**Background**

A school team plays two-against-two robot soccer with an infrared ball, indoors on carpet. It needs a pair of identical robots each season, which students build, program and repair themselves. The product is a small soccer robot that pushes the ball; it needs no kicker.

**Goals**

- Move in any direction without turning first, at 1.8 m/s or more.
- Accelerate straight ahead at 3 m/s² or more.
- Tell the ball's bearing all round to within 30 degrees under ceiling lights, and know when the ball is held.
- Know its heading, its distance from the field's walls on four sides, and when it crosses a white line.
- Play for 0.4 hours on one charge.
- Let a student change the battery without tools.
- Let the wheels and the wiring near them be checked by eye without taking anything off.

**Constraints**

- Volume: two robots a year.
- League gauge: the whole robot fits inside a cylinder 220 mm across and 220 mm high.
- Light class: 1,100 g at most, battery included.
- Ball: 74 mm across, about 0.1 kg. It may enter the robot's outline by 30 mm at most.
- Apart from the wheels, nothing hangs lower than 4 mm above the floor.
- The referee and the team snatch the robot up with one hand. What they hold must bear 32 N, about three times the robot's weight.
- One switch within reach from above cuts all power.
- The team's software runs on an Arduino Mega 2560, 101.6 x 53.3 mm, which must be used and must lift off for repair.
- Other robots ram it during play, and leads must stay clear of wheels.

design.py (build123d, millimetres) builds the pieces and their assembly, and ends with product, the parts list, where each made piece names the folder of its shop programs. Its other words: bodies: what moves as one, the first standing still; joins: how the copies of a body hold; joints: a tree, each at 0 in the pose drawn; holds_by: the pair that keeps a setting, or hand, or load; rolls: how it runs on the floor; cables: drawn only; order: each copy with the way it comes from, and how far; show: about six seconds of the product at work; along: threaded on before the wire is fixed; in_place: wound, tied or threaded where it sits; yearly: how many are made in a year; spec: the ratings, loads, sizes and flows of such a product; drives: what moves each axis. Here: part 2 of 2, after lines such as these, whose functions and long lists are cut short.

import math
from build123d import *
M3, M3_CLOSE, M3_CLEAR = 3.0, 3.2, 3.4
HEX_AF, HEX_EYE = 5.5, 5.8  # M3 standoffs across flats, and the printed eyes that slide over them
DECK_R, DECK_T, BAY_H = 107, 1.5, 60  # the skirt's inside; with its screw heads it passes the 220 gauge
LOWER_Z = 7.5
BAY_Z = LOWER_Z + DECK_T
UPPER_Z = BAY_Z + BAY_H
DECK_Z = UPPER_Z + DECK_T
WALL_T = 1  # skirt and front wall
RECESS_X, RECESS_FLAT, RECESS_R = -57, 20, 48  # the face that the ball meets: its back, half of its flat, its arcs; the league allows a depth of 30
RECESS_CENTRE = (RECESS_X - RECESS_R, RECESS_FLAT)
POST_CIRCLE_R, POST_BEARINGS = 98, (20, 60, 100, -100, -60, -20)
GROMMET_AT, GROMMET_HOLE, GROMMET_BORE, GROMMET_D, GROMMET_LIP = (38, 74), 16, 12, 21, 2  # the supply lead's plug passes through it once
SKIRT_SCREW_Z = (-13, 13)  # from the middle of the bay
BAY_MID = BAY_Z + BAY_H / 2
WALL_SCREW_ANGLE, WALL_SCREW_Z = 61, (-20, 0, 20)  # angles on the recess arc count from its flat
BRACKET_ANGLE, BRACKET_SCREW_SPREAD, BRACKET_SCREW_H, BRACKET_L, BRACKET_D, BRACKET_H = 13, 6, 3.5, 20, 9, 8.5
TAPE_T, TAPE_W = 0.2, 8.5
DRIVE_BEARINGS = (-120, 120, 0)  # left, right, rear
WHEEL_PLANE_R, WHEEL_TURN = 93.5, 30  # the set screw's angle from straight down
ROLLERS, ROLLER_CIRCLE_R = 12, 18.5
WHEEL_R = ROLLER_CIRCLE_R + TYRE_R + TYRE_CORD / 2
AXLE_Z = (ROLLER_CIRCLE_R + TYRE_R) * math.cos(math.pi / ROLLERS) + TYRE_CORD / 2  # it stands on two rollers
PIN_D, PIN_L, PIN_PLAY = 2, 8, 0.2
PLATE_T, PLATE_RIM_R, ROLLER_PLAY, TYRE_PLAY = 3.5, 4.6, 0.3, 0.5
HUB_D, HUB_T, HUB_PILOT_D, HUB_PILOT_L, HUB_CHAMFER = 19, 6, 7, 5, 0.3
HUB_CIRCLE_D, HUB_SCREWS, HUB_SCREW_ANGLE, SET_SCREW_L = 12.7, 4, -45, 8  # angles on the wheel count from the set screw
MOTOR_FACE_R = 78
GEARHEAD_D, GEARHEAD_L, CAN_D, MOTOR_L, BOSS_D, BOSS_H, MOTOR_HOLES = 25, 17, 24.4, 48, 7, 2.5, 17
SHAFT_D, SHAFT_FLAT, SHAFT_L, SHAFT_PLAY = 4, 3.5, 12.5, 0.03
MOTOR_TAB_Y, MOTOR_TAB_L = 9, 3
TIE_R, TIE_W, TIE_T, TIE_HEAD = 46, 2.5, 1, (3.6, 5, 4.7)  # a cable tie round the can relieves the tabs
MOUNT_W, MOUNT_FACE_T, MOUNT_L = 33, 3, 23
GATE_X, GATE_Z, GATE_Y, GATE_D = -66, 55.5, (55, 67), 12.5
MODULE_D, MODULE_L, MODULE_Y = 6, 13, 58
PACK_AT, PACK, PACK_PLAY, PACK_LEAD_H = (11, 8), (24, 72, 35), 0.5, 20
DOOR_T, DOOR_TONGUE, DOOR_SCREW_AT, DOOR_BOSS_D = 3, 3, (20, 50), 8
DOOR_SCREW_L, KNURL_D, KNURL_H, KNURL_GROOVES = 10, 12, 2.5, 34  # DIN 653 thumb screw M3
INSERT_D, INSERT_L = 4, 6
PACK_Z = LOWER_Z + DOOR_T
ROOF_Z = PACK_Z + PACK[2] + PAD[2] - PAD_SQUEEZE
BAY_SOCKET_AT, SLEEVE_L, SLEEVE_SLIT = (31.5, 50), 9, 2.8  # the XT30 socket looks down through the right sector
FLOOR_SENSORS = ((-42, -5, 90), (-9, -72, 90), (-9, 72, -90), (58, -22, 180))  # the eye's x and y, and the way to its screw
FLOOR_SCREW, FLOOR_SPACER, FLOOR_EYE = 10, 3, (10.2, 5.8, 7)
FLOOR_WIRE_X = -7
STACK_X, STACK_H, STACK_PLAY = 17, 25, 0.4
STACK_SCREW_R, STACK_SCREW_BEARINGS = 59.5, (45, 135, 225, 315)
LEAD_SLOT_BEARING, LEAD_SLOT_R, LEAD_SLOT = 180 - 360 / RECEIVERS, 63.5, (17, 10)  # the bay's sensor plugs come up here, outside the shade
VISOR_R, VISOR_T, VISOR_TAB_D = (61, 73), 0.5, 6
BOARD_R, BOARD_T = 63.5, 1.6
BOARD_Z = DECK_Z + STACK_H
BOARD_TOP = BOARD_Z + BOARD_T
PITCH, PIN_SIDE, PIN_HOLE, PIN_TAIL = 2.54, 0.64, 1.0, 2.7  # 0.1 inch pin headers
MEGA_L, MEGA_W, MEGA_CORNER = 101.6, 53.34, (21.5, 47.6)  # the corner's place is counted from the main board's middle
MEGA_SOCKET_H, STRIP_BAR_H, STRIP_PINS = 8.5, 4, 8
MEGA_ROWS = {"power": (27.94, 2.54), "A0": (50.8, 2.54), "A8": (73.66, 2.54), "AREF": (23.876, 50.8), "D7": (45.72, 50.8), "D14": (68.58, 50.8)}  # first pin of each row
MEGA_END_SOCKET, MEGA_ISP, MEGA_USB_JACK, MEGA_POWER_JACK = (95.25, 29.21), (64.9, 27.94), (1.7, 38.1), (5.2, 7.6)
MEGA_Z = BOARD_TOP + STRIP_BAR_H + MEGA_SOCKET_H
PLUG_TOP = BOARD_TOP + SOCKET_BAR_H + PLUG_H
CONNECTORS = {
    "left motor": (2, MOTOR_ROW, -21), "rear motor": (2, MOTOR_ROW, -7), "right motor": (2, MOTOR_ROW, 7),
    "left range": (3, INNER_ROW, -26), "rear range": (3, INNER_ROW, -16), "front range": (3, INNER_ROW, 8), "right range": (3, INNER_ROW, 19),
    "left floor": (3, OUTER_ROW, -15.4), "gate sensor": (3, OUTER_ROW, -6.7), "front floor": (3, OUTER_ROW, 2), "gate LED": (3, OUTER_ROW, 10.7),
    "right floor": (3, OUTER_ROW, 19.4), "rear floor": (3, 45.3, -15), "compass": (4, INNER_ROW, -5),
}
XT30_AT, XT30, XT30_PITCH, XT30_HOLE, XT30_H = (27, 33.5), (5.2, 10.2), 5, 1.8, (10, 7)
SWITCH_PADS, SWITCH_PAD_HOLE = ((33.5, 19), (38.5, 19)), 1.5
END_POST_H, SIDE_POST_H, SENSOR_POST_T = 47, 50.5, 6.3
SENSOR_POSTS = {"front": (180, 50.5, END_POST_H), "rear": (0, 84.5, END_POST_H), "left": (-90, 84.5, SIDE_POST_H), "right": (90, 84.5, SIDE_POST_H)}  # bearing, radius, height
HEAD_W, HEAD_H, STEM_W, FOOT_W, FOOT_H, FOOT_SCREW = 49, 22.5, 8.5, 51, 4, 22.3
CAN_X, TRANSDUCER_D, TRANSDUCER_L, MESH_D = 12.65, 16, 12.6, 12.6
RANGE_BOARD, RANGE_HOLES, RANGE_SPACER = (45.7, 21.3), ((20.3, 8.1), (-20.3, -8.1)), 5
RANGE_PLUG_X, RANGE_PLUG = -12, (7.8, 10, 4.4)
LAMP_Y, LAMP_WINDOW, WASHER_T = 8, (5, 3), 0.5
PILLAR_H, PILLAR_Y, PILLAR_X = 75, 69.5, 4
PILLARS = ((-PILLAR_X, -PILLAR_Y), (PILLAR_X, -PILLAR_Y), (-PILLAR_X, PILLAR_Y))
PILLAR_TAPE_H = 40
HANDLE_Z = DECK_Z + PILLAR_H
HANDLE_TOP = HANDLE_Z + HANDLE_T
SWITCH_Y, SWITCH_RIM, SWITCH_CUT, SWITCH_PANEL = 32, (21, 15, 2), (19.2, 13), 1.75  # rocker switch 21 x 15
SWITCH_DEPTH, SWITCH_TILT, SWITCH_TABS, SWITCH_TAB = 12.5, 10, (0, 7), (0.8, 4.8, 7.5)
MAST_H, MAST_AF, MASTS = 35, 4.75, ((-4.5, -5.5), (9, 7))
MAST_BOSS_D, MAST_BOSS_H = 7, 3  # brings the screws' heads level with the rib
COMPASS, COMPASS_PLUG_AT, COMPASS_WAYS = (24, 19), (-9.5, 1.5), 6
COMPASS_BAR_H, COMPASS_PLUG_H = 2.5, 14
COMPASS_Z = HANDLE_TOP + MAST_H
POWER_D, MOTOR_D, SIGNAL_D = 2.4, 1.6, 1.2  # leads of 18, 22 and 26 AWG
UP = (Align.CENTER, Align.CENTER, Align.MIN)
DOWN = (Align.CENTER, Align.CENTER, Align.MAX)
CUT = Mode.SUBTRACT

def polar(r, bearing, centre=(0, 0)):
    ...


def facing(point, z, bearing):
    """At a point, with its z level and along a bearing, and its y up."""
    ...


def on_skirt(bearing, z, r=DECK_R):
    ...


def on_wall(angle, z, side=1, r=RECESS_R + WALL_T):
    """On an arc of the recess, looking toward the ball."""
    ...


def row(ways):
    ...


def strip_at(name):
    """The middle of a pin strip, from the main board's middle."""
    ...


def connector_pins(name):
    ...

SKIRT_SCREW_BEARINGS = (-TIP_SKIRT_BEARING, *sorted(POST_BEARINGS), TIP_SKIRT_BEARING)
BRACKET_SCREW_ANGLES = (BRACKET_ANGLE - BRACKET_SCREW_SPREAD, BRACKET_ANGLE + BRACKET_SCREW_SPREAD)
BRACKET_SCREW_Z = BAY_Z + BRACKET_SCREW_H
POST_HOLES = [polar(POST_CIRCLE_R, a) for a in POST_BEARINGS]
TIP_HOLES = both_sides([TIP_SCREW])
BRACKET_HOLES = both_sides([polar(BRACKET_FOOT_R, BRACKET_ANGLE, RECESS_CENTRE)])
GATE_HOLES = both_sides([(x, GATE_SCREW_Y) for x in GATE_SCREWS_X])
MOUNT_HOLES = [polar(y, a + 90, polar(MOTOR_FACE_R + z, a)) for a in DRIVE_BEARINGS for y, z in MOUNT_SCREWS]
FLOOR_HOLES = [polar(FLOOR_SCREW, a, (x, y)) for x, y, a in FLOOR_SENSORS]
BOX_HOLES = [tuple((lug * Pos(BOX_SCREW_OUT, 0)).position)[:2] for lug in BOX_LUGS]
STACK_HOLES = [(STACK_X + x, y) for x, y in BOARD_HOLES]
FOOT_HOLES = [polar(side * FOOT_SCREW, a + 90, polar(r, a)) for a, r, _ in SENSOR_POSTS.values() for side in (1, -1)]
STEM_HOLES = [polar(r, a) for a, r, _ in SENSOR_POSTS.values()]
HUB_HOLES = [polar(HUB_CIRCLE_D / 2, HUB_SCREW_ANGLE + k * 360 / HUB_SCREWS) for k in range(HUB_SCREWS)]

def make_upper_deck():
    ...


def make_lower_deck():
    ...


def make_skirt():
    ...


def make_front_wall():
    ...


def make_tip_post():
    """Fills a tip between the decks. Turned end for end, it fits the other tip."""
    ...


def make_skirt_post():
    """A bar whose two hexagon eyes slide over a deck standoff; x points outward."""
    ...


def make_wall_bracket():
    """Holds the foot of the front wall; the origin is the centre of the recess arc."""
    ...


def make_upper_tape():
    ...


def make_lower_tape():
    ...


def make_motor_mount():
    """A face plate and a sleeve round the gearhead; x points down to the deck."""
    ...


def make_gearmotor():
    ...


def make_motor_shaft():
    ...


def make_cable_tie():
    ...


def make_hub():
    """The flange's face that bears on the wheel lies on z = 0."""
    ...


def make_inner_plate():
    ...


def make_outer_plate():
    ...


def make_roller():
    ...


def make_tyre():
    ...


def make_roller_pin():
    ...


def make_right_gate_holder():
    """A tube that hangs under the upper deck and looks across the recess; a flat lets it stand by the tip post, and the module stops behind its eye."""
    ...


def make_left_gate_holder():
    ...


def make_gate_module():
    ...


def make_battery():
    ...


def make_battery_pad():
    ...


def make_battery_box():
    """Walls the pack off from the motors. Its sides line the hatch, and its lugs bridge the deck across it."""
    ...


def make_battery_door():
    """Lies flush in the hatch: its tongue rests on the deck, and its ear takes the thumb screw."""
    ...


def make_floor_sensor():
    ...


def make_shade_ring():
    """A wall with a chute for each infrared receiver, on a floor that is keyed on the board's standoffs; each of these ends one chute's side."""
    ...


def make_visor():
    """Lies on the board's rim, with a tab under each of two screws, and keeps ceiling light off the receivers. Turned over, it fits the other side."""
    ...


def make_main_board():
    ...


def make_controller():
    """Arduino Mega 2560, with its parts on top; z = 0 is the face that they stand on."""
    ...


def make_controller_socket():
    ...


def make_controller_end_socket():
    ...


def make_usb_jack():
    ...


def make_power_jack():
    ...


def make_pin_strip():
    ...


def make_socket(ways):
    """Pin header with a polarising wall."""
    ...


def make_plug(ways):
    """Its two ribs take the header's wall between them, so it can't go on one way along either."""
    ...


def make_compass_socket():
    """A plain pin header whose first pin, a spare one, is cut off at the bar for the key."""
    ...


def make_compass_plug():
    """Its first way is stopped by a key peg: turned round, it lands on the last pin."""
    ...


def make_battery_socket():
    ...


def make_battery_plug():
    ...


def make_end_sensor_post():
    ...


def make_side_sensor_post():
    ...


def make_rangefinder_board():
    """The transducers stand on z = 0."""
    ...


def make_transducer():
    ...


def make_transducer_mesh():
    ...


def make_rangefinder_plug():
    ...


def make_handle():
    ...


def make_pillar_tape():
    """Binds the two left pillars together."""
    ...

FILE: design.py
def make_switch_housing():
    (length, width, rim), (cut_l, cut_w) = SWITCH_RIM, SWITCH_CUT
    with BuildPart() as housing:
        Box(length, width, rim, align=UP)
        fillet(housing.edges().filter_by(Axis.Z), 1)
        chamfer(housing.faces().sort_by(Axis.Z)[-1].edges(), 0.5)
        Box(cut_l - 0.3, cut_w - 0.3, SWITCH_DEPTH, align=DOWN)
        with BuildSketch(Plane.XZ):  # catches
            end = cut_l / 2 - 0.2
            Polygon((end, -SWITCH_DEPTH * 0.65), (end + 0.75, -2.9), (end, -0.8), align=None)
            mirror(about=Plane.YZ)
        extrude(amount=cut_w * 0.22, both=True)
        with Locations((0, 0, -4.6)):
            Box(cut_l - 2.3, cut_w - 1.7, length, align=UP, mode=CUT)
        with Locations(Pos(0, 0, rim / 2) * Rot(90, 0, 0)):
            Cylinder(0.65, cut_w - 0.8, mode=CUT)
        with Locations(*[(x, 0, -SWITCH_DEPTH) for x in SWITCH_TABS]):
            Box(*SWITCH_TAB, align=DOWN)
            with Locations(Pos(0, 0, -4.5) * Rot(0, 90, 0)):
                Cylinder(0.7, 2, mode=CUT)
    return housing.part


def make_switch_rocker():
    r, slope, top = SWITCH_CUT[0] / 2 - 1.3, math.tan(math.radians(SWITCH_TILT)), SWITCH_RIM[2] / 2 + 0.3
    with BuildPart() as level:
        with BuildSketch(Plane.XZ):
            Circle(r)
            Polygon((-r, -2), (r, -2), (r, top + r * slope), (0, top), (-r, top + r * slope), align=None, mode=Mode.INTERSECT)
        extrude(amount=SWITCH_CUT[1] / 2 - 1, both=True)
        with Locations(Rot(90, 0, 0)):
            Cylinder(0.6, SWITCH_CUT[1] - 0.9)
    with BuildPart() as rocker:  # switched off
        with Locations(Pos(0, 0, SWITCH_RIM[2] / 2) * Rot(0, -SWITCH_TILT, 0)):
            add(level.part)
    return rocker.part


def make_compass():
    with BuildPart() as compass:
        with BuildSketch():
            with Locations((0.5, 0)):
                RectangleRounded(*COMPASS, 0.8)
            with Locations(*MASTS):
                Circle(3.1 / 2, mode=CUT)
            with Locations(*[(COMPASS_PLUG_AT[0], COMPASS_PLUG_AT[1] + y) for y in row(COMPASS_WAYS)]):
                Circle(PIN_HOLE / 2, mode=CUT)
        extrude(amount=BOARD_T)
        with Locations((4, -3), (0, 4)):
            Box(4, 4, 1, align=DOWN)
    return compass.part


# ---- Standard parts
def make_standoff(length, af=HEX_AF):
    with BuildPart() as standoff:
        Cylinder(0.59 * af, length, align=UP)
        chamfer(standoff.edges().filter_by(GeomType.CIRCLE), 0.08 * af)
        with BuildSketch():
            RegularPolygon(af / 2, 6, major_radius=False, rotation=30)
        extrude(amount=length, mode=Mode.INTERSECT)
        with Locations((0, 0, 0), (0, 0, length - 8)):
            Cylinder(M3 / 2, 8, align=UP, mode=CUT)
    return standoff.part


def make_sleeve(d, length):
    with BuildPart() as sleeve:
        Cylinder(d / 2, length, align=UP)
        Cylinder(M3_CLOSE / 2, length, align=UP, mode=CUT)
    return sleeve.part


def make_pan_screw(d, length, head_d, head_h, point=0):
    """Cross-recessed pan head; a tapping screw has a point."""
    with BuildPart() as screw:
        Cylinder(head_d / 2, head_h, align=UP)
        fillet(screw.faces().sort_by(Axis.Z)[-1].edges(), 0.55 * head_h)
        Cylinder(d / 2, length - point, align=DOWN)
        if point:
            with Locations((0, 0, -length)):
                Cone(0.1 * d, d / 2, point, align=UP)
        with Locations(*[Pos(0, 0, head_h) * Rot(0, 0, a) for a in (0, 90)]):
            Box(0.52 * head_d, 0.12 * head_d, 0.6 * head_h, align=DOWN, mode=CUT)
    return screw.part


def make_button_screw(length):
    with BuildPart() as screw:
        with BuildSketch(Plane.XZ):
            with BuildLine():
                Polyline((1.3, 1.65), (0, 1.65), (0, -length), (M3 / 2, -length), (M3 / 2, 0), (2.85, 0), (2.85, 0.3))
                RadiusArc((2.85, 0.3), (1.3, 1.65), -3.2)
            make_face()
        revolve(axis=Axis.Z)
        with BuildSketch(Plane.XY.offset(1.65)):
            RegularPolygon(1, 6, major_radius=False)
        extrude(amount=-1.1, mode=CUT)
    return screw.part


def make_set_screw(length):
    with BuildPart() as screw:
        Cylinder(M3 / 2, length, align=DOWN)
        chamfer(screw.faces().sort_by(Axis.Z)[0].edges(), 0.35)
        with BuildSketch():
            RegularPolygon(0.75, 6, major_radius=False)
        extrude(amount=-2, mode=CUT)
    return screw.part


def make_lock_nut():
    with BuildPart() as nut:
        with BuildSketch():
            RegularPolygon(HEX_AF / 2, 6, major_radius=False)
        extrude(amount=2.4)
        Cylinder(2.6, 4, align=UP)
        fillet(nut.faces().sort_by(Axis.Z)[-1].edges(), 0.4)
        Cylinder(M3 / 2, 4, align=UP, mode=CUT)
    return nut.part


def make_thumb_screw():
    with BuildPart() as screw:
        Cylinder(KNURL_D / 2, KNURL_H, align=UP)
        chamfer(screw.edges().filter_by(GeomType.CIRCLE), 0.3)
        with PolarLocations(KNURL_D / 2, KNURL_GROOVES):
            Box(0.6, 0.6, KNURL_H, rotation=(0, 0, 45), align=UP, mode=CUT)
        Cylinder(M3 / 2, DOOR_SCREW_L, align=DOWN)
        chamfer(screw.faces().sort_by(Axis.Z)[0].edges(), 0.3)
    return screw.part


def make_insert():
    with BuildPart() as insert:
        Cylinder(INSERT_D / 2, INSERT_L, align=DOWN)
        Cylinder(M3 / 2, INSERT_L, align=DOWN, mode=CUT)
    return insert.part


def make_grommet():
    """The deck's top lies on z = 0."""
    with BuildPart() as grommet:
        with Locations((0, 0, GROMMET_LIP / 2), (0, 0, -DECK_T - GROMMET_LIP / 2)):
            Cylinder(GROMMET_D / 2, GROMMET_LIP)
        fillet(grommet.edges().filter_by(GeomType.CIRCLE), 0.8)
        Cylinder(GROMMET_HOLE / 2, DECK_T, align=DOWN)
        Cylinder(GROMMET_BORE / 2, 4 * (DECK_T + GROMMET_LIP), mode=CUT)
        fillet([rim for rim in grommet.edges().filter_by(GeomType.CIRCLE) if math.isclose(rim.radius, GROMMET_BORE / 2)], 0.4)
    return grommet.part


# ---- Where the copies stand
FLIP = Rot(180, 0, 0)
DRIVES = [Rot(0, 0, a) * Pos(MOTOR_FACE_R, 0, AXLE_Z) * Rot(0, 90, 0) for a in DRIVE_BEARINGS]
WHEELS = [drive * Pos(0, 0, WHEEL_PLANE_R - MOTOR_FACE_R) * Rot(0, 0, WHEEL_TURN) for drive in DRIVES]
ROLLER_PLACES = [wheel * Rot(0, 0, HUB_SCREW_ANGLE + k * 360 / ROLLERS) * Pos(ROLLER_CIRCLE_R, 0) * Rot(-90, 0, 0) for wheel in WHEELS for k in range(ROLLERS)]
SET_SCREWS = [wheel * facing((SHAFT_FLAT - SHAFT_D / 2 + SET_SCREW_L, 0), -PLATE_T - HUB_T / 2, 0) for wheel in WHEELS]
SKIRT_POSTS = [Rot(0, 0, a) * Pos(POST_CIRCLE_R, 0, BAY_Z) for a in POST_BEARINGS]
SKIRT_SCREWS = [on_skirt(a, BAY_MID + z, DECK_R + WALL_T) for a in SKIRT_SCREW_BEARINGS for z in SKIRT_SCREW_Z]
WALL_SCREWS = [on_wall(WALL_SCREW_ANGLE, BAY_MID + z, side, RECESS_R - 0.05) for side in (1, -1) for z in WALL_SCREW_Z]
BRACKET_SCREWS = [on_wall(a, BRACKET_SCREW_Z, side, RECESS_R - 0.02) for side in (1, -1) for a in BRACKET_SCREW_ANGLES]
FLOOR_PLACES = [Pos(x, y, BAY_Z + FLOOR_SPACER) * Rot(0, 0, a) for x, y, a in FLOOR_SENSORS]
SENSOR_PLACES = [facing(polar(r, a), DECK_Z, a) for a, r, _ in SENSOR_POSTS.values()]
RANGE_PLACES = [facing(polar(r - SENSOR_POST_T / 2 - RANGE_SPACER, a), DECK_Z + height, a) for a, r, height in SENSOR_POSTS.values()]
RANGE_FIXINGS = [place * Pos(x, y) for place in RANGE_PLACES for x, y in RANGE_HOLES]
BOARD = Pos(STACK_X, 0, BOARD_TOP)
MEGA = Plane(origin=(STACK_X + MEGA_CORNER[0], MEGA_CORNER[1], MEGA_Z), x_dir=(0, -1, 0), z_dir=(0, 0, -1)).location
CONNECTOR_PLACES = {ways: [BOARD * Pos(x, y) for n, x, y in CONNECTORS.values() if n == ways] for ways in (2, 3, 4)}
COMPASS_PLUG = Pos(*COMPASS_PLUG_AT, COMPASS_Z) * FLIP
BAY_SOCKET = Pos(*BAY_SOCKET_AT, ROOF_Z) * Rot(0, 0, -90) * FLIP
SWITCH = Pos(0, SWITCH_Y, HANDLE_TOP) * Rot(0, 0, 180)


def from_above(points, z):
    return [Pos(x, y, z) for x, y in points]


def from_below(points, z):
    return [Pos(x, y, z) * FLIP for x, y in points]


if __name__ == "__main__":
    m3x8, m3x10, m3x12 = (make_pan_screw(M3, length, 5.6, 2.4) for length in (8, 10, 12))
    tap29x9, tap29x13 = (make_pan_screw(2.9, length, 5.5, 2.4, 2.3) for length in (9.5, 13))
    tap22x6 = make_pan_screw(2.2, 6.5, 4.2, 1.8, 1.75)
    button6, button10, button12 = (make_button_screw(length) for length in (6, 10, 12))
    set_screw, nut, tie = make_set_screw(SET_SCREW_L), make_lock_nut(), make_cable_tie()
    deck_standoff, board_standoff, pillar, mast = make_standoff(BAY_H), make_standoff(STACK_H), make_standoff(PILLAR_H), make_standoff(MAST_H, MAST_AF)
    floor_spacer, range_spacer, washer = make_sleeve(6, FLOOR_SPACER), make_sleeve(6, RANGE_SPACER), make_sleeve(7, WASHER_T)
    skirt_post, tip_post, bracket, upper_tape, lower_tape = make_skirt_post(), make_tip_post(), make_wall_bracket(), make_upper_tape(), make_lower_tape()
    mount, motor, shaft, hub = make_motor_mount(), make_gearmotor(), make_motor_shaft(), make_hub()
    inner_plate, outer_plate, roller, tyre, pin = make_inner_plate(), make_outer_plate(), make_roller(), make_tyre(), make_roller_pin()
    end_post, side_post, visor = make_end_sensor_post(), make_side_sensor_post(), make_visor()
    range_board, transducer, mesh, range_plug = make_rangefinder_board(), make_transducer(), make_transducer_mesh(), make_rangefinder_plug()
    floor_sensor, strip, mega_socket, battery_plug = make_floor_sensor(), make_pin_strip(), make_controller_socket(), make_battery_plug()
    sockets, plugs = ({ways: make(ways) for ways in CONNECTOR_PLACES} for make in (make_socket, make_plug))
    assembly = Compound(children=[
        Pos(0, 0, LOWER_Z) * make_lower_deck(),  # Lower deck-1
        Pos(0, 0, UPPER_Z) * make_upper_deck(),  # Upper deck-1
        Pos(*GROMMET_AT, DECK_Z) * make_grommet(),  # Grommet-1
        *[at * deck_standoff for at in SKIRT_POSTS],  # Deck standoff
        *[at * skirt_post for at in SKIRT_POSTS],  # Skirt post
        *[at * m3x8 for at in from_below(POST_HOLES, LOWER_Z) + from_above(POST_HOLES, DECK_Z)],  # Deck screw, thread lock
        *[Pos(0, 0, BAY_MID) * Rot(a, 0, 0) * tip_post for a in (0, 180)],  # Tip post
        *[at * tap29x9 for at in from_below(TIP_HOLES, LOWER_Z) + from_above(TIP_HOLES, DECK_Z)],  # Tip screw
        *[Pos(RECESS_CENTRE[0], side * RECESS_FLAT, BAY_Z) * Rot(0, 0, side * BRACKET_ANGLE) * bracket for side in (1, -1)],  # Wall bracket
        *[at * tap29x9 for at in from_below(BRACKET_HOLES, LOWER_Z)],  # Bracket screw
        Pos(0, 0, 0) * make_skirt(),  # Skirt-1
        Pos(0, 0, 0) * make_front_wall(),  # Front wall-1
        *[at * tap22x6 for at in SKIRT_SCREWS + BRACKET_SCREWS],  # Skirt screw
        *[at * tap29x9 for at in WALL_SCREWS],  # Wall screw
        *[Pos(0, 0, DECK_Z - TAPE_W / 2) * Rot(a, 0, 0) * upper_tape for a in (0, 180)],  # Upper tip tape
        *[Pos(0, 0, LOWER_Z + TAPE_W / 2) * Rot(a, 0, 0) * lower_tape for a in (0, 180)],  # Lower tip tape
        *[at * mount for at in DRIVES],  # Motor mount
        *[at * tap29x9 for at in from_below(MOUNT_HOLES, LOWER_Z)],  # Mount screw
        *[at * motor for at in DRIVES],  # Gearmotor
        *[at * Pos(0, side * MOTOR_HOLES / 2, MOUNT_FACE_T) * button6 for at in DRIVES for side in (1, -1)],  # Motor screw, nylon patch
        *[at * Rot(0, 0, WHEEL_TURN) * shaft for at in DRIVES],  # Motor shaft
        *[at * Pos(0, 0, TIE_R - MOTOR_FACE_R) * tie for at in DRIVES],  # Cable tie
        *[at * Pos(0, 0, -PLATE_T) * hub for at in WHEELS],  # Hub
        *[at * set_screw for at in SET_SCREWS],  # Set screw, thread lock
        *[at * FLIP * inner_plate for at in WHEELS],  # Inner wheel plate
        *[at * outer_plate for at in WHEELS],  # Outer wheel plate
        *[at * Pos(x, y, PLATE_T) * m3x12 for at in WHEELS for x, y in HUB_HOLES],  # Hub screw, thread lock
        *[at * Pos(0, 0, -PIN_L / 2) * pin for at in ROLLER_PLACES],  # Roller pin
        *[at * roller for at in ROLLER_PLACES],  # Roller
        *[at * tyre for at in ROLLER_PLACES],  # Tyre
        Pos(0, 0, 0) * make_battery_box(),  # Battery box-1
        *[at * tap29x9 for at in from_below(BOX_HOLES, LOWER_Z)],  # Box screw
        Pos(*DOOR_SCREW_AT, PACK_Z) * FLIP * make_insert(),  # Door insert-1
        Pos(*PACK_AT, ROOF_Z) * make_battery_pad(),  # Battery pad-1
        Pos(*PACK_AT, PACK_Z) * make_battery(),  # Battery-1
        Pos(0, 0, 0) * make_battery_door(),  # Battery door-1
        Pos(*DOOR_SCREW_AT, LOWER_Z) * FLIP * make_thumb_screw(),  # Door screw-1
        BAY_SOCKET * make_battery_socket(),  # Bay socket-1
        *[at * floor_sensor for at in FLOOR_PLACES],  # Floor sensor
        *[at * floor_spacer for at in from_above(FLOOR_HOLES, BAY_Z)],  # Floor spacer
        *[at * button12 for at in from_below(FLOOR_HOLES, LOWER_Z)],  # Floor sensor screw
        *[at * nut for at in from_above(FLOOR_HOLES, BAY_Z + FLOOR_SPACER + BOARD_T)],  # Floor sensor nut
        Pos(0, 0, 0) * make_right_gate_holder(),  # Right gate holder-1
        Pos(0, 0, 0) * make_left_gate_holder(),  # Left gate holder-1
        *[at * tap29x9 for at in from_above(GATE_HOLES, DECK_Z)],  # Gate screw
        facing((GATE_X, MODULE_Y), GATE_Z, 90) * make_gate_module(),  # Gate LED-1
        facing((GATE_X, -MODULE_Y), GATE_Z, -90) * make_gate_module(),  # Gate sensor-1
        *[Pos(STACK_X, 0, DECK_Z) * Rot(0, 0, a) * Pos(STACK_SCREW_R, 0) * board_standoff for a in STACK_SCREW_BEARINGS],  # Board standoff
        *[at * m3x8 for at in from_below(STACK_HOLES, UPPER_Z) + from_above(STACK_HOLES, BOARD_TOP + VISOR_T)],  # Board screw, thread lock
        Pos(STACK_X, 0, DECK_Z) * make_shade_ring(),  # Shade ring-1
        Pos(STACK_X, 0, BOARD_Z) * make_main_board(),  # Main board-1
        *[at * visor for at in (BOARD, BOARD * Pos(0, 0, VISOR_T) * FLIP)],  # Visor
        *[BOARD * Pos(*strip_at(name)) * strip for name in MEGA_ROWS],  # Pin strip
        MEGA * make_controller(),  # Controller-1
        *[BOARD * Pos(*strip_at(name), STRIP_BAR_H) * mega_socket for name in MEGA_ROWS],  # Controller socket
        MEGA * Pos(*MEGA_END_SOCKET) * make_controller_end_socket(),  # Controller end socket-1
        MEGA * Pos(*MEGA_USB_JACK) * make_usb_jack(),  # Controller USB jack-1
        MEGA * Pos(*MEGA_POWER_JACK) * make_power_jack(),  # Controller power jack-1
        *[at * sockets[2] for at in CONNECTOR_PLACES[2]],  # Motor socket
        *[at * plugs[2] for at in CONNECTOR_PLACES[2]],  # Motor plug
        *[at * sockets[3] for at in CONNECTOR_PLACES[3]],  # Sensor socket
        *[at * plugs[3] for at in CONNECTOR_PLACES[3]],  # Sensor plug
        *[at * sockets[4] for at in CONNECTOR_PLACES[4]],  # Four way socket
        *[at * plugs[4] for at in CONNECTOR_PLACES[4]],  # Four way plug
        BOARD * Pos(*XT30_AT) * make_battery_socket(),  # Battery socket-1
        *[at * battery_plug for at in (BOARD * Pos(*XT30_AT), BAY_SOCKET)],  # Battery plug
        *[at * end_post for at in SENSOR_PLACES[:2]],  # End sensor post
        *[at * side_post for at in SENSOR_PLACES[2:]],  # Side sensor post
        *[at * button10 for at in from_above(FOOT_HOLES[:2], DECK_Z + FOOT_H) + from_below(FOOT_HOLES[2:4], UPPER_Z)],  # End post screw
        *[at * nut for at in from_below(FOOT_HOLES[:2], UPPER_Z) + from_above(FOOT_HOLES[2:4], DECK_Z + FOOT_H)],  # End post nut
        *[at * tap29x9 for at in from_below(FOOT_HOLES[4:], UPPER_Z)],  # Side post screw
        *[at * tap29x13 for at in from_below(STEM_HOLES, UPPER_Z)],  # Stem screw
        *[at * range_board for at in RANGE_PLACES],  # Rangefinder board
        *[at * Pos(side * CAN_X, 0) * transducer for at in RANGE_PLACES for side in (1, -1)],  # Transducer
        *[at * Pos(side * CAN_X, 0) * mesh for at in RANGE_PLACES for side in (1, -1)],  # Transducer mesh
        *[at * range_plug for at in RANGE_PLACES],  # Rangefinder plug
        *[at * range_spacer for at in RANGE_FIXINGS],  # Rangefinder spacer
        *[at * Pos(0, 0, -BOARD_T) * FLIP * washer for at in RANGE_FIXINGS],  # Washer
        *[at * Pos(0, 0, -BOARD_T - WASHER_T) * FLIP * tap29x13 for at in RANGE_FIXINGS],  # Rangefinder screw
        *[at * Rot(0, 0, 90) * pillar for at in from_above(PILLARS, DECK_Z)],  # Pillar
        *[at * m3x8 for at in from_below(PILLARS, UPPER_Z)],  # Pillar screw
        *[at * m3x10 for at in from_above(PILLARS, HANDLE_TOP)],  # Handle screw
        Pos(0, -PILLAR_Y, HANDLE_Z - PILLAR_TAPE_H - 0.5) * make_pillar_tape(),  # Pillar tape-1
        Pos(0, 0, HANDLE_Z) * make_handle(),  # Handle-1
        SWITCH * make_switch_housing(),  # Switch housing-1
        SWITCH * make_switch_rocker(),  # Switch rocker-1
        *[at * mast for at in from_above(MASTS, HANDLE_TOP)],  # Mast standoff
        *[at * m3x12 for at in from_below(MASTS, HANDLE_Z - MAST_BOSS_H)],  # Mast foot screw, nylon patch
        *[at * m3x8 for at in from_above(MASTS, COMPASS_Z + BOARD_T)],  # Mast screw, thread lock
        Pos(0, 0, COMPASS_Z) * make_compass(),  # Compass-1
        COMPASS_PLUG * make_compass_socket(),  # Compass socket-1
        COMPASS_PLUG * make_compass_plug(),  # Compass plug-1
    ])


# ---- The product's description
def copies(name, last, first=1):
    return [f"{name}-{k}" for k in range(first, last + 1)]


def way(place, local=(0, 0, 1)):
    """A direction of a placed frame."""
    return [round(v, 5) for v in (place * Pos(*local)).position - place.position]


def spot(place, *local):
    return [round(v, 3) for v in (place * Pos(*local)).position]


def put(names, source, travel=20):
    return {"put": [names] if isinstance(names, str) else names, "from": list(source), "travel": travel}


def made(name, material, finish):
    return {name: {"folder": name.lower().replace(" ", "_"), "material": material, "finish": finish}}


def bought(name, material, finish, grams, **more):
    return {"bought": name, "material": material, "finish": finish, "grams": grams, **more}


def tapped(*spans):
    return [{"male": False, "d": M3, "pitch": 0.5, "from": list(a), "to": list(b)} for a, b in spans]


def standoff(length, material, finish, grams, af=HEX_AF):
    return bought(f"hexagon standoff M3 x {length}, female-female, {af} across flats, {material}", material, finish, grams,
                  threads=tapped(((0, 0, 0), (0, 0, 8)), ((0, 0, length), (0, 0, length - 8))))


def connector(name, ways):
    return {f"{name} {part}": bought(f"KK 254 {kind}, 2.54 mm pitch, {ways} way, 3 A", "PA66", "black plastic", round(0.12 * ways, 2))
            for part, kind in (("socket", "pin header with polarising wall"), ("plug", "crimp housing with polarising ribs and contacts"))}


GREEN, BLACK, ABOVE, BELOW = "#74d130 plastic", "black plastic", (0, 0, 1), (0, 0, -1)
WHEEL_NAMES = ("left omniwheel", "right omniwheel", "rear omniwheel")
RUN, RUN_BEARING = 400, -150
GEARMOTOR = "brushed gear motor 25 mm, 12 V, 9.7:1 spur gearbox, 1000 rpm, 0.055 N m, with suppression capacitor"
RANGEFINDER = "ultrasonic rangefinder module, 5 V 35 mA, 40 kHz, three leads"
CONTROLLER = "Arduino Mega 2560 controller board, 5 V"
CONTROLLER_PARTS = (*copies("Controller socket", 6), "Controller end socket-1", "Controller USB jack-1", "Controller power jack-1")
ROCKER = "rectangular rocker switch 21 x 15, cut-out 19.2 x 13, 1-pole, 10 A"
PLUGGED = [(name, k) for name, count in (("Motor", 3), ("Sensor", 10), ("Four way", 1), ("Battery", 1)) for k in range(1, count + 1)]


def wheel_rollers(w):
    return range(w * ROLLERS + 1, (w + 1) * ROLLERS + 1)


def run(distance):
    """A slanted run."""
    slips = [distance * math.cos(math.radians(RUN_BEARING - a)) for a in DRIVE_BEARINGS]
    return {"roll": distance, **{f"roller {k}": round(math.degrees(slip / ROLLERS / (WHEEL_R - ROLLER_CIRCLE_R))) for w, slip in enumerate(slips) for k in wheel_rollers(w)}}


def drive_steps(w):
    """Rollers, wheel and drive number w, each built aside."""
    n, out, back = w + 1, way(DRIVES[w]), way(DRIVES[w], BELOW)
    rollers = [{"group": f"roller set {k}", "steps": [
        {"put": [f"Roller-{k}"]}, put(f"Tyre-{k}", way(ROLLER_PLACES[k - 1]), 8), put(f"Roller pin-{k}", way(ROLLER_PLACES[k - 1]), 10)]} for k in wheel_rollers(w)]
    wheel = {"group": f"omniwheel {n}", "steps": [
        {"put": [f"Hub-{n}"]}, put(f"Inner wheel plate-{n}", out), *[put(f"@roller set {k}", out) for k in wheel_rollers(w)],
        put(f"Outer wheel plate-{n}", out), put(copies("Hub screw, thread lock", 4 * n, 4 * n - 3), out)]}
    drive = {"group": f"drive {n}", "steps": [
        {"put": [f"Motor mount-{n}"]}, put([f"Gearmotor-{n}", f"Motor shaft-{n}"], back, 45), put(copies("Motor screw, nylon patch", 2 * n, 2 * n - 1), out),
        put(f"@omniwheel {n}", out), put(f"Set screw, thread lock-{n}", way(SET_SCREWS[w]), 30), {"put": [f"Cable tie-{n}"], "in_place": "tied"}]}
    return [*rollers, wheel, drive]


def sensor_steps(k):
    n, inward = k + 1, way(SENSOR_PLACES[k], BELOW)
    pair = lambda name: copies(name, 2 * n, 2 * n - 1)
    return {"group": f"rangefinder {n}", "steps": [
        {"put": [f"End sensor post-{n}" if k < 2 else f"Side sensor post-{n - 2}"]}, put(pair("Rangefinder spacer"), inward),
        put([f"Rangefinder board-{n}", f"Rangefinder plug-{n}", *pair("Transducer"), *pair("Transducer mesh")], inward),
        put(pair("Washer"), inward), put(pair("Rangefinder screw"), inward)]}


def leads(d, colours, start, route, end, twist=()):
    """Wires side by side, each from its terminal at the start to the one of the same number at the end.
    start and end: a terminal for each wire, and the way out of them; route: points on the bundle's middle;
    twist: the degrees by which the bundle has turned about itself at the route's last points, to meet its plug the right way round."""
    (firsts, out), (lasts, back) = start, end
    middle = [sum(map(Vector, firsts), Vector()) / len(firsts), *map(Vector, route), sum(map(Vector, lasts), Vector()) / len(lasts)]
    headings = [((b - a).normalized() + (c - b).normalized()).normalized() for a, b, c in zip(middle, middle[1:], middle[2:])]
    across, spread = Vector(firsts[-1]) - Vector(firsts[0]) if len(firsts) > 1 else Vector(1, 0, 0), []
    for heading, turn in zip(headings, [0] * (len(route) - len(twist)) + list(twist)):
        across = (across - heading * across.dot(heading)).normalized()
        spread.append(across.rotate(Axis((0, 0, 0), heading), turn) * (d + 0.05))
    wires = []
    for k, colour in enumerate(colours):
        shift = k - (len(colours) - 1) / 2
        stations = [(firsts[k], out), *[(p + s * shift, h) for p, s, h in zip(middle[1:], spread, headings)], (lasts[k], -Vector(back))]
        wires.append({"d": d, "finish": f"{colour} plastic", "through": [["chassis", [round(v, 2) for v in p], [round(v, 3) for v in h]] for p, h in stations]})
    return wires


def through_slot(side, along):
    """Up through a lead slot of the upper deck."""
    return [(*polar(LEAD_SLOT_R + along + out, side * LEAD_SLOT_BEARING, (STACK_X, 0)), z) for out, z in ((-1, UPPER_Z - 5), (0, DECK_Z - DECK_T / 2))]


def at_xt30(place, z, out):
    """Plus at the flat end, then minus at the round one: the XT30 standard."""
    return [spot(place, 0, side * XT30_PITCH / 2, z) for side in (-1, 1)], out


def at_plug(name, pins=slice(None)):
    return [(STACK_X + x, y, PLUG_TOP) for x, y in connector_pins(name)][pins], ABOVE


def at_motor(w):
    """The minus tab, then the plus tab."""
    return [spot(DRIVES[w], -1.2, side * MOTOR_TAB_Y, -MOTOR_L - MOTOR_TAB_L + 1) for side in (-1, 1)], ABOVE


def over_motor(w):
    """A slack loop from the tabs, under the tie, then over mount and wheel."""
    on_can = AXLE_Z + (CAN_D + MOTOR_D) / 2 + 0.1
    return [(*polar(r, DRIVE_BEARINGS[w]), z) for r, z in ((29, 41), (35, 46), (TIE_R, on_can), (55, 43), (65, 52), (78, 57))]


def at_rangefinder(k):
    return [spot(RANGE_PLACES[k], RANGE_PLUG_X + x, -1, -BOARD_T - RANGE_PLUG[2] / 2) for x in row(3)], BELOW


def at_floor_sensor(k):
    return [spot(FLOOR_PLACES[k], FLOOR_WIRE_X, y, BOARD_T + 5) for y in row(3)], ABOVE


def at_gate(side):
    return [(GATE_X + x, side * (MODULE_Y + MODULE_L), GATE_Z) for x in (0.8, -0.8)], (0, side, 0)


def at_switch(k):
    return [spot(SWITCH, SWITCH_TABS[k], -SWITCH_TAB[1] / 2, -SWITCH_DEPTH - 4.5)], (0, 1, 0)


def at_switch_pad(k):
    return [(STACK_X + SWITCH_PADS[k][0], SWITCH_PADS[k][1], BOARD_TOP)], ABOVE


RED, DARK, YELLOW, ORANGE, WHITE, PURPLE, BLUE, TEAL = "#c8283c", "#1c1c20", "#d8b828", "#e06a30", "#d8d8dc", "#6a3c8c", "#28467c", "#206a6a"

product = {
    "name": "Three-wheeled omniwheel soccer robot",

    "yearly": 2,  # one team's pair
    "pieces": {
        **made("Lower deck", "aluminium 5052-H32", "black paint"),
        **made("Upper deck", "aluminium 5052-H32", "black paint"),
        **made("Skirt", "PC", "clear"),
        **made("Front wall", "PC", "clear"),
        **made("Skirt post", "PLA", GREEN),
        **made("Tip post", "PLA", GREEN),
        **made("Wall bracket", "PLA", GREEN),
        **made("Motor mount", "PETG", GREEN),
        **made("Battery box", "PETG", BLACK),
        **made("Battery door", "PETG", BLACK),
        **made("Inner wheel plate", "PLA", BLACK),
        **made("Outer wheel plate", "PLA", BLACK),
        **made("Roller", "PLA", GREEN),
        **made("Right gate holder", "PLA", GREEN),
        **made("Left gate holder", "PLA", GREEN),
        **made("Shade ring", "PLA", BLACK),
        **made("Visor", "PP", "#8ccc3c plastic"),
        **made("End sensor post", "PLA", GREEN),
        **made("Side sensor post", "PLA", GREEN),
        **made("Handle", "PC", GREEN),  # PLA would soften in a hot car
        **made("Main board", "FR4", "#1f4a32 plastic"),
        "Hub": {"folder": "hub", "material": "aluminium 6061-T6", "finish": "aluminium", "threads": tapped(
            *[((x, y, 0), (x, y, -HUB_T)) for x, y in HUB_HOLES],
            ((HUB_D / 2, 0, -HUB_T / 2), (SHAFT_D / 2, 0, -HUB_T / 2)))},
        "Gearmotor": bought(GEARMOTOR, "steel", "zinc steel", 80, threads=tapped(*[((0, y, 0), (0, y, -5)) for y in (MOTOR_HOLES / 2, -MOTOR_HOLES / 2)])),
        "Motor shaft": bought(GEARMOTOR, "steel", "steel", 2),
        "Tyre": bought("nitrile O-ring, 9 bore, 2.5 cord, 70 Shore A, fitted with 9% stretch", "rubber", "black rubber", 0.21),
        "Roller pin": {"bought": "ISO2338 2x8"},
        "Battery": bought("lithium polymer battery pack, 3 cells, 11.1 V 1.3 Ah, with 15 A protection circuit, balancing and thermistor", "lithium polymer", "#30343c plastic", 110),
        "Battery pad": bought("self-adhesive soft polyurethane foam pad 20 x 46 x 3", "foam", "black foam", 0.2),
        "Door screw": bought("knurled thumb screw M3 x 10, low, head 12 x 2.5", "stainless steel 303", "stainless steel", 2.6,
                             threads=[{"male": True, "d": M3, "pitch": 0.5, "from": [0, 0, 0], "to": [0, 0, -DOOR_SCREW_L]}]),
        "Door insert": {"bought": "INSERT M3x6"},
        "Cable tie": bought("cable tie 2.5 x 160, nylon, 80 N", "pa66", BLACK, 0.3, flexible=True),
        "Grommet": bought("rubber grommet for a 16 mm hole, 16 x 12, 1.5 mm panel", "rubber", "black rubber", 1.38, flexible=True),
        "Floor sensor": bought("reflective line sensor module with comparator, 5 V 20 mA", "FR4", "#1c1c20 plastic", 1.8),
        "Gate LED": bought("red LED, 8000 mcd, 20 degree beam, in a 6 x 13 barrel with its resistor, 5 V 20 mA, with leads", "ABS", "#a82828 plastic", 0.6),
        "Gate sensor": bought("phototransistor in a 6 x 13 barrel, with leads", "ABS", "#a82828 plastic", 0.5),
        "Controller": bought(CONTROLLER, "FR4", "#1d6a96 plastic", 23),
        "Controller socket": bought(CONTROLLER, "PBT", BLACK, 0.7),
        "Controller end socket": bought(CONTROLLER, "PBT", BLACK, 3),
        "Controller USB jack": bought(CONTROLLER, "steel", "zinc steel", 3.5),
        "Controller power jack": bought(CONTROLLER, "PBT", BLACK, 2),
        "Pin strip": bought("pin header 1x8, 2.54 mm pitch, straight, 4 mm bar", "PBT", BLACK, 0.5),
        **connector("Motor", 2), **connector("Sensor", 3), **connector("Four way", 4),
        "Compass socket": bought("pin header 1x6, 2.54 mm pitch, straight, one pin cut for the key", "PBT", BLACK, 0.4),
        "Compass plug": bought("crimp housing with contacts and a key peg, 2.54 mm pitch, 6 way, 3 A", "PA66", BLACK, 0.7),
        "Bay socket": bought("XT30 keyed cable socket, 15 A", "PA66", "#e0a818 plastic", 0.8),
        "Battery socket": bought("XT30 keyed board connector, upright, 15 A", "PA66", "#e0a818 plastic", 0.8),
        "Battery plug": bought("XT30 keyed cable plug, 15 A", "PA66", "#e0a818 plastic", 0.8),
        "Rangefinder board": bought(RANGEFINDER, "FR4", "#16304f plastic", 4.4),
        "Transducer": bought(RANGEFINDER, "aluminium", "aluminium", 2),
        "Transducer mesh": bought(RANGEFINDER, "PET", "#2a262a plastic", 0.05),
        "Rangefinder plug": bought(RANGEFINDER, "PA66", BLACK, 0.5),
        "Compass": bought("compass module, I2C, 5 V 25 mA", "FR4", "#1f8a56 plastic", 2),
        "Switch housing": bought(ROCKER, "PA66", BLACK, 3),
        "Switch rocker": bought(ROCKER, "PA66", BLACK, 1),
        "Upper tip tape": bought("PVC adhesive tape 8.5 wide, cut 33 long", "PVC", "#1f4640 plastic", 0.08, flexible=True),
        "Lower tip tape": bought("PVC adhesive tape 8.5 wide, cut 27 long", "PVC", "#1f4640 plastic", 0.06, flexible=True),
        "Pillar tape": bought("paper masking tape 40 wide", "paper", "#ddd6bc paint", 0.2, flexible=True),
        "Deck standoff": standoff(BAY_H, "aluminium", "aluminium", 3.9),
        "Board standoff": standoff(STACK_H, "aluminium", "aluminium", 1.5),
        "Pillar": standoff(PILLAR_H, "nylon", "natural white nylon", 2.1),
        "Mast standoff": standoff(MAST_H, "aluminium", "aluminium", 1.5, MAST_AF),
        "Floor spacer": bought("round spacer M3 x 3, bore 3.2, outside 6, nylon", "pa6", "natural white nylon", 0.07),
        "Rangefinder spacer": bought("round spacer M3 x 5, bore 3.2, outside 6, nylon", "pa6", "natural white nylon", 0.12),
        "Washer": {"bought": "NYLON M3"},
        **{f"{name} nut": {"bought": "ISO10511 M3"} for name in ("Floor sensor", "End post")},
        "Set screw, thread lock": {"bought": "ISO4026 M3x8"},
        "Hub screw, thread lock": {"bought": "ISO7045 M3x12"},
        "Motor screw, nylon patch": {"bought": "ISO7380 M3x6"},  # liquid thread lock would craze the PETG mount
        "Skirt screw": {"bought": "TAPPING 2.2x6.5"},
        "Deck screw, thread lock": {"bought": "ISO7045 M3x8"},
        "Board screw, thread lock": {"bought": "ISO7045 M3x8"},
        "Pillar screw": {"bought": "ISO7045 M3x8"},
        "Handle screw": {"bought": "ISO7045 M3x10"},
        "Mast screw, thread lock": {"bought": "ISO7045 M3x8", "finish": "stainless steel"},  # no magnetic steel near the compass
        "Mast foot screw, nylon patch": {"bought": "ISO7045 M3x12", "finish": "stainless steel"},  # liquid thread lock would crack the PC handle
        "End post screw": {"bought": "ISO7380 M3x10", "finish": "stainless steel"},
        "Floor sensor screw": {"bought": "ISO7380 M3x12", "finish": "stainless steel"},
        **{f"{name} screw": {"bought": "TAPPING 2.9x9.5"} for name in ("Tip", "Mount", "Gate", "Side post", "Bracket", "Wall", "Box")},
        **{f"{name} screw": {"bought": "TAPPING 2.9x13"} for name in ("Rangefinder", "Stem")},
    },
    "bodies": {
        "chassis": ["Lower deck-1"],
        **{name: [*[f"{piece}-{w + 1}" for piece in ("Motor shaft", "Hub", "Set screw, thread lock", "Inner wheel plate", "Outer wheel plate")],
                  *copies("Hub screw, thread lock", 4 * w + 4, 4 * w + 1), *[f"Roller pin-{k}" for k in wheel_rollers(w)]] for w, name in enumerate(WHEEL_NAMES)},
        **{f"roller {k}": [f"Roller-{k}", f"Tyre-{k}"] for k in range(1, 3 * ROLLERS + 1)},  # the tyre holds by its stretch
        "rocker": ["Switch rocker-1"],
    },
    "joins": [
        *[[name, "Main board-1", "solder"] for name in (*copies("Pin strip", 6), *[f"{name} socket-{k}" for name, k in PLUGGED])],
        *[[name, "Controller-1", "solder"] for name in CONTROLLER_PARTS],
        *[[f"Controller socket-{k}", f"Pin strip-{k}", "press"] for k in range(1, 7)],  # held by spring contacts, and pulled off by hand
        *[[f"{name} plug-{k}", f"{name} socket-{k}", "press"] for name, k in (*PLUGGED, ("Compass", 1))],  # likewise held by spring contacts
        *[[tape, sheet, "glue"] for tape in (*copies("Upper tip tape", 2), *copies("Lower tip tape", 2)) for sheet in ("Skirt-1", "Front wall-1")],
        *[["Pillar tape-1", name, "glue"] for name in copies("Pillar", 2)],
        ["Compass socket-1", "Compass-1", "solder"],
        ["Switch housing-1", "Handle-1", "snap"],
        ["Gate LED-1", "Right gate holder-1", "glue"],  # pushed home against the shoulder
        ["Gate sensor-1", "Left gate holder-1", "glue"],
        ["Battery pad-1", "Battery box-1", "glue"],
        ["Bay socket-1", "Battery box-1", "glue"],  # the sleeve's roof takes the push
        ["Battery plug-2", "Bay socket-1", "press"],  # held by spring contacts, and pulled off by hand
        ["Door insert-1", "Battery box-1", "press"],  # set hot
        *[[f"Cable tie-{n}", f"Gearmotor-{n}", "tie"] for n in (1, 2, 3)],
    ],
    "joints": [
        *[{"name": name, "type": "hinge", "on": "chassis", "moves": name, "at": spot(WHEELS[w], 0, 0, 0), "axis": way(WHEELS[w])} for w, name in enumerate(WHEEL_NAMES)],
        *[{"name": f"roller {k + 1}", "type": "hinge", "on": WHEEL_NAMES[k // ROLLERS], "moves": f"roller {k + 1}", "at": spot(at, 0, 0, 0), "axis": way(at)} for k, at in enumerate(ROLLER_PLACES)],
        {"name": "switch", "type": "hinge", "on": "chassis", "moves": "rocker", "at": spot(SWITCH, 0, 0, SWITCH_RIM[2] / 2), "axis": way(SWITCH, (0, 1, 0)),
         "range": [0, 2 * SWITCH_TILT], "holds_by": ["Switch rocker-1", "Switch housing-1"]},  # by the switch's own over-centre spring
    ],
    # The bridges limit each motor to 2.9 A, which gives the peak; at 11.1 V and the rated torque it makes 760 rpm, 2 m/s at the rim.
    # Two wheels then push it ahead with 3.7 N, or 3.4 m/s2.
    "drives": [{"joint": name, "by": [f"Gearmotor-{w + 1}", f"Motor shaft-{w + 1}"], "rated": 0.055, "peak": 0.22, "speed": 4560, "brake": False} for w, name in enumerate(WHEEL_NAMES)],
    "rolls": {"along": way(Rot(0, 0, RUN_BEARING), (1, 0, 0)), "wheels": [[name, *[f"Tyre-{k}" for k in wheel_rollers(w)]] for w, name in enumerate(WHEEL_NAMES)]},
    # Supply rails
    #   Battery, 11.1 V (12.6 full), 9 A at most: the pack's short lead and XT30 plug, the socket on its box, an 18 AWG pair, XT30 plug and 10 A fuse
    #     on the main board, 18 AWG to the rocker switch and back. The switch is the stop: it cuts the three bridges and the 5 V converter.
    #   5 V, 0.4 A of 1 A: step-down module on the main board, for the controller, the 14 infrared receivers and all sensors.
    # Loads and inputs
    #   Left, right and rear motor: a DRV8871 bridge each (2.9 A limit; controller pins D2 to D7), a resettable fuse, a two-way plug, a 22 AWG pair.
    #     The fuse holds 1.1 A, passes the peak of a start, and opens within seconds of a stall. No brakes or encoders.
    #   Rangefinders: D10, D12, D15 and D17, three 26 AWG leads each. Floor sensors: D9, D13, D14 and D16, three leads each.
    #   Compass: I2C on D20 and D21, four leads. Programming: a six-way serial header on D0, D1 and reset.
    #   Light gate: LED on 5 V, two leads and a plug each. Infrared receivers: A0 to A13. Battery voltage: A15.
    #   All three-way plugs have one order, on the board and on the modules: ground, 5 V, signal. The compass has ground, 5 V, SDA, SCL from beside its key.
    #   Every lead runs way to way. Red lies on the flat end of each XT30, and from each motor's plus tab to way 2 of its plug.
    "cables": [
        *leads(POWER_D, (RED, DARK), ([(PACK_AT[0] + x, PACK_AT[1] + PACK[1] / 2, PACK_Z + PACK_LEAD_H) for x in (1.5, -1.5)], (0, 1, 0)),
               [(11, 56, 30), (14, 68, 27), (25, 73, 20), (32, 64, 16), (31.5, 53, 20)], at_xt30(BAY_SOCKET, sum(XT30_H), BELOW)),
        *leads(POWER_D, (RED, DARK), at_xt30(BAY_SOCKET, -PIN_TAIL, ABOVE),
               [(33, 57, 58), (36, 68, 60), *[(*GROMMET_AT, z) for z in (69, 78)], (40, 73, 100), (39, 69, 127), (45, 49, 137), (43, 37, 127)],
               at_xt30(BOARD * Pos(*XT30_AT), sum(XT30_H), ABOVE), twist=(25, 50, 75, 100)),
        *leads(POWER_D, (RED,), at_switch(1), [(-8, 46, 131), (-6, 57, 135), (4, 64, 139), (15, 65, 142), (22, 57, 146), (26, 45, 143), (35, 32, 133), (47, 21, 118)], at_switch_pad(0)),
        *leads(POWER_D, (RED,), at_switch(0), [(0, 45, 129), (3, 57, 120), (15, 61, 114), (34, 50, 116), (52, 40, 120), (57, 25, 115)], at_switch_pad(1)),
        *leads(MOTOR_D, (DARK, RED), at_motor(0), [*over_motor(0), (-47, -83, 68), (-35, -84, 78), (-21, -81, 87), (-15, -77, 99), (-11, -65, 105), (2, -60, 106), (24, -60, 111), (41, -54, 120), (52, -32, 125)], at_plug("left motor")),
        *leads(MOTOR_D, (DARK, RED), at_motor(1), [*over_motor(1), (-45, 80, 62), (-47, 82, 70), (-45, 74, 77), (-43, 59, 82), (-44, 51, 98), (-39, 50, 115), (-24, 48, 124), (-5, 44, 122), (22, 32, 119), (46, 12, 124)], at_plug("right motor")),
        *leads(MOTOR_D, (DARK, RED), at_motor(2), [*over_motor(2), (95, -4, 66), (99, -14, 77), (99, -24, 93), (92, -28, 109), (80, -29, 124), (66, -25, 132), (56, -14, 128)], at_plug("rear motor"), twist=(30, 60, 90, 130, 165)),
        *leads(SIGNAL_D, (YELLOW, ORANGE, WHITE), at_rangefinder(0), [(-37, 14, 107), (-35, 21, 103), (-34, 28, 108), (-34, 29, 116), (-33, 26, 126), (-27, 17, 130), (-20, 10, 124)], at_plug("front range"), twist=(30, 60, 100, 135)),
        *leads(SIGNAL_D, (YELLOW, RED, WHITE), at_rangefinder(2), [(-11, -73, 110), (-9, -76, 101), (-15, -76, 96), (-22, -71, 99), (-23, -61, 104), (-22, -50, 110), (-22, -41, 121), (-21, -33, 123)], at_plug("left range")),
        *leads(SIGNAL_D, (BLUE, DARK, BLUE), at_rangefinder(1), [(72, -13, 107), (67, -21, 101), (65, -27, 111), (63, -18, 125), (56, -4, 131), (42, -6, 128), (20, -16, 117), (0, -14, 121), (-14, -15, 123)], at_plug("rear range")),
        *leads(SIGNAL_D, (WHITE, DARK, RED), at_rangefinder(3), [(12, 71, 111), (8, 64, 103), (-6, 59, 102), (-19, 54, 104), (-21, 43, 111), (-22, 33, 123), (-20, 24, 124)], at_plug("right range")),
        *leads(SIGNAL_D, (DARK, TEAL, RED, YELLOW), ([(COMPASS_PLUG_AT[0], COMPASS_PLUG_AT[1] - y, COMPASS_Z - COMPASS_BAR_H - COMPASS_PLUG_H) for y in row(4)], BELOW),
               [(-7, 2, 158), (3, 1, 153), (17, -5, 152), (29, -11, 147), (40, -18, 140), (43, -22, 131), (36, -21, 125), (25, -13, 123), (13, -5, 124), (2, -1, 126), (-12, -4, 126)], at_plug("compass")),
        *leads(SIGNAL_D, (RED, DARK, DARK), at_floor_sensor(0), [(-41, -9, 32), (-37, 8, 48), (-35, 22, 56), *through_slot(1, -3), (-42, 30, 80), (-48, 37, 88), (-48, 39, 98), (-43, 33, 112), (-35, 27, 121), (-30, 13, 127), (-27, 4, 124)], at_plug("front floor")),
        *leads(SIGNAL_D, (WHITE, ORANGE, PURPLE), at_floor_sensor(1), [(-9, -77, 34), (-15, -58, 51), (-30, -33, 56), *through_slot(-1, -3), (-43, -27, 79), (-50, -30, 85), (-53, -32, 94), (-52, -31, 104), (-44, -30, 117), (-37, -27, 127), (-29, -19, 125)], at_plug("left floor"), twist=(35, 70, 105, 140)),
        *leads(SIGNAL_D, (WHITE, ORANGE, RED), at_floor_sensor(2), [(-9, 77, 34), (-16, 58, 51), (-35, 36, 56), *through_slot(1, 3), (-47, 32, 78), (-51, 37, 86), (-51, 39, 98), (-48, 37, 114), (-41, 30, 124), (-30, 22, 124)], at_plug("right floor"), twist=(-45, -90, -135)),
        *leads(SIGNAL_D, (WHITE, ORANGE, PURPLE), at_floor_sensor(3), [(66, -23, 32), (76, -21, 50), (91, -15, 60), (95, -14, 70), (95, -22, 81), (94, -31, 93), (88, -33, 108), (78, -34, 122), (68, -29, 130), (62, -19, 126)], at_plug("rear floor")),
        *leads(SIGNAL_D, (DARK, RED), at_gate(1), [(-64, 77, 59), (-60, 77, 68), (-53, 75, 75), (-42, 70, 74), (-37, 60, 80), (-38, 53, 96), (-36, 42, 114), (-31, 28, 128), (-27, 15, 126)], at_plug("gate LED", slice(2))),
        *leads(SIGNAL_D, (DARK, BLUE), at_gate(-1), [(-62, -77, 56), (-53, -75, 56), (-47, -62, 55), (-43, -40, 56), *through_slot(-1, 3), (-47, -33, 76), (-48, -39, 83), (-46, -42, 95), (-38, -33, 108), (-33, -23, 118), (-30, -14, 127), (-26, -8, 123)], at_plug("gate sensor", slice(0, 3, 2))),
    ],
    "order": [
        *[step for w in range(3) for step in drive_steps(w)],
        *[sensor_steps(k) for k in range(4)],
        {"group": "compass", "steps": [{"put": ["Compass-1"]}, put("Compass socket-1", BELOW), put("Compass plug-1", BELOW)]},
        {"group": "right gate", "steps": [{"put": ["Right gate holder-1"]}, put("Gate LED-1", (0, 1, 0))]},
        {"group": "left gate", "steps": [{"put": ["Left gate holder-1"]}, put("Gate sensor-1", (0, -1, 0))]},
        {"group": "soldered board", "steps": [{"put": ["Main board-1"]}, put(copies("Pin strip", 6), ABOVE), put([f"{name} socket-{k}" for name, k in PLUGGED], ABOVE)]},
        {"group": "bridge", "steps": [
            {"put": ["Handle-1"]}, put(["Switch housing-1", "Switch rocker-1"], ABOVE, 30),
            put(copies("Mast standoff", 2), ABOVE), put(copies("Mast foot screw, nylon patch", 2), BELOW), put("@compass", ABOVE, 25), put(copies("Mast screw, thread lock", 2), ABOVE)]},
        {"group": "box", "steps": [{"put": ["Battery box-1"]}, put("Door insert-1", BELOW), put("Battery pad-1", BELOW, 45), put("Bay socket-1", BELOW)]},
        # The board drops straight onto its standoffs, before the end rangefinders overhang it.
        {"group": "top", "steps": [
            {"put": ["Upper deck-1"]}, put("Grommet-1", ABOVE),
            put("Shade ring-1", ABOVE), put(copies("Board standoff", 4), ABOVE, 30), put(copies("Board screw, thread lock", 4), BELOW),
            put("@soldered board", ABOVE), put(copies("Visor", 2), ABOVE), put(copies("Board screw, thread lock", 8, 5), ABOVE),
            put(["Controller-1", *CONTROLLER_PARTS], ABOVE, 25),
            put(copies("Pillar", 3), ABOVE, 45), put(copies("Pillar screw", 3), BELOW), {"put": ["Pillar tape-1"], "in_place": "wound"},
            *[put(f"@rangefinder {k + 1}", way(at), 40) for k, at in enumerate(SENSOR_PLACES)], put(copies("Stem screw", 4), BELOW), put(copies("Side post screw", 4), BELOW),
            put(copies("End post screw", 2), ABOVE, 12), put(copies("End post nut", 2), BELOW), put(copies("End post screw", 4, 3), BELOW), put(copies("End post nut", 4, 3), ABOVE, 12),
            put("@right gate", BELOW), put("@left gate", BELOW), put(copies("Gate screw", 4), ABOVE),
            put("@bridge", ABOVE, 30), put(copies("Handle screw", 3), ABOVE)]},
        {"put": ["Lower deck-1"]},
        put(copies("Floor spacer", 4), ABOVE), put(copies("Floor sensor", 4), ABOVE), put(copies("Floor sensor screw", 4), BELOW), put(copies("Floor sensor nut", 4), ABOVE),
        put("@box", ABOVE), put(copies("Box screw", 4), BELOW),
        *[put(f"@drive {n}", ABOVE, 45) for n in (1, 2, 3)], put(copies("Mount screw", 12), BELOW),
        put(copies("Deck standoff", 6), ABOVE), put(copies("Deck screw, thread lock", 6), BELOW), put(copies("Skirt post", 6), ABOVE, 70),
        put(copies("Tip post", 2), ABOVE, 50), put(copies("Tip screw", 2), BELOW), put(copies("Wall bracket", 2), ABOVE), put(copies("Bracket screw", 2), BELOW),
        # Eight screws from above hold the top. With the bay's sides still open, its leads are passed up through the slots and the grommet, and plugged in.
        put("@top", ABOVE, 60), put(copies("Deck screw, thread lock", 12, 7), ABOVE), put(copies("Tip screw", 4, 3), ABOVE),
        *[put(f"{name} plug-{k}", ABOVE, 10) for name, k in PLUGGED],
        # Skirt and front wall are open strips, laid on last; the skirt springs apart on its way.
        put("Skirt-1", BELOW, 80), put("Front wall-1", (-1, 0, 0), 50),
        *[put(f"Skirt screw-{k + 1}", way(at), 10) for k, at in enumerate(SKIRT_SCREWS + BRACKET_SCREWS)],
        *[put(f"Wall screw-{k + 1}", way(at), 12) for k, at in enumerate(WALL_SCREWS)],
        {"put": [*copies("Upper tip tape", 2), *copies("Lower tip tape", 2)], "in_place": "wound"},  # folded over the seams and stuck on
        # The pack is changed from below, in plain view and with no tool.
        put("Battery-1", BELOW, 45), put("Battery plug-2", BELOW, 40), {"put": ["Battery door-1"], "path": [[0, DOOR_TONGUE + 0.5, 0], [0, 0, -15]]}, put("Door screw-1", BELOW),
    ],
    "show": [
        {"move": {"switch": 2 * SWITCH_TILT}, "seconds": 0.5},
        {"move": run(RUN), "seconds": 2.5},
        {"move": run(0), "seconds": 2.5},
        {"move": {"switch": 0}, "seconds": 0.5},
    ],
    "spec": {
        "size": [None, None, 188.5], "volts": 11.1, "watts": 20, "run_hours": 0.4,
        "grams": 1080,  # the budget: about 1,170 g is expected as drawn, and the light class allows 1,100 g
        "loads": [{"on": "Handle-1", "newtons": 32, "way": [0, 0, 1], "at": [0, 0, HANDLE_Z]}],  # snatched up by the handle, at three times its weight
    },
}
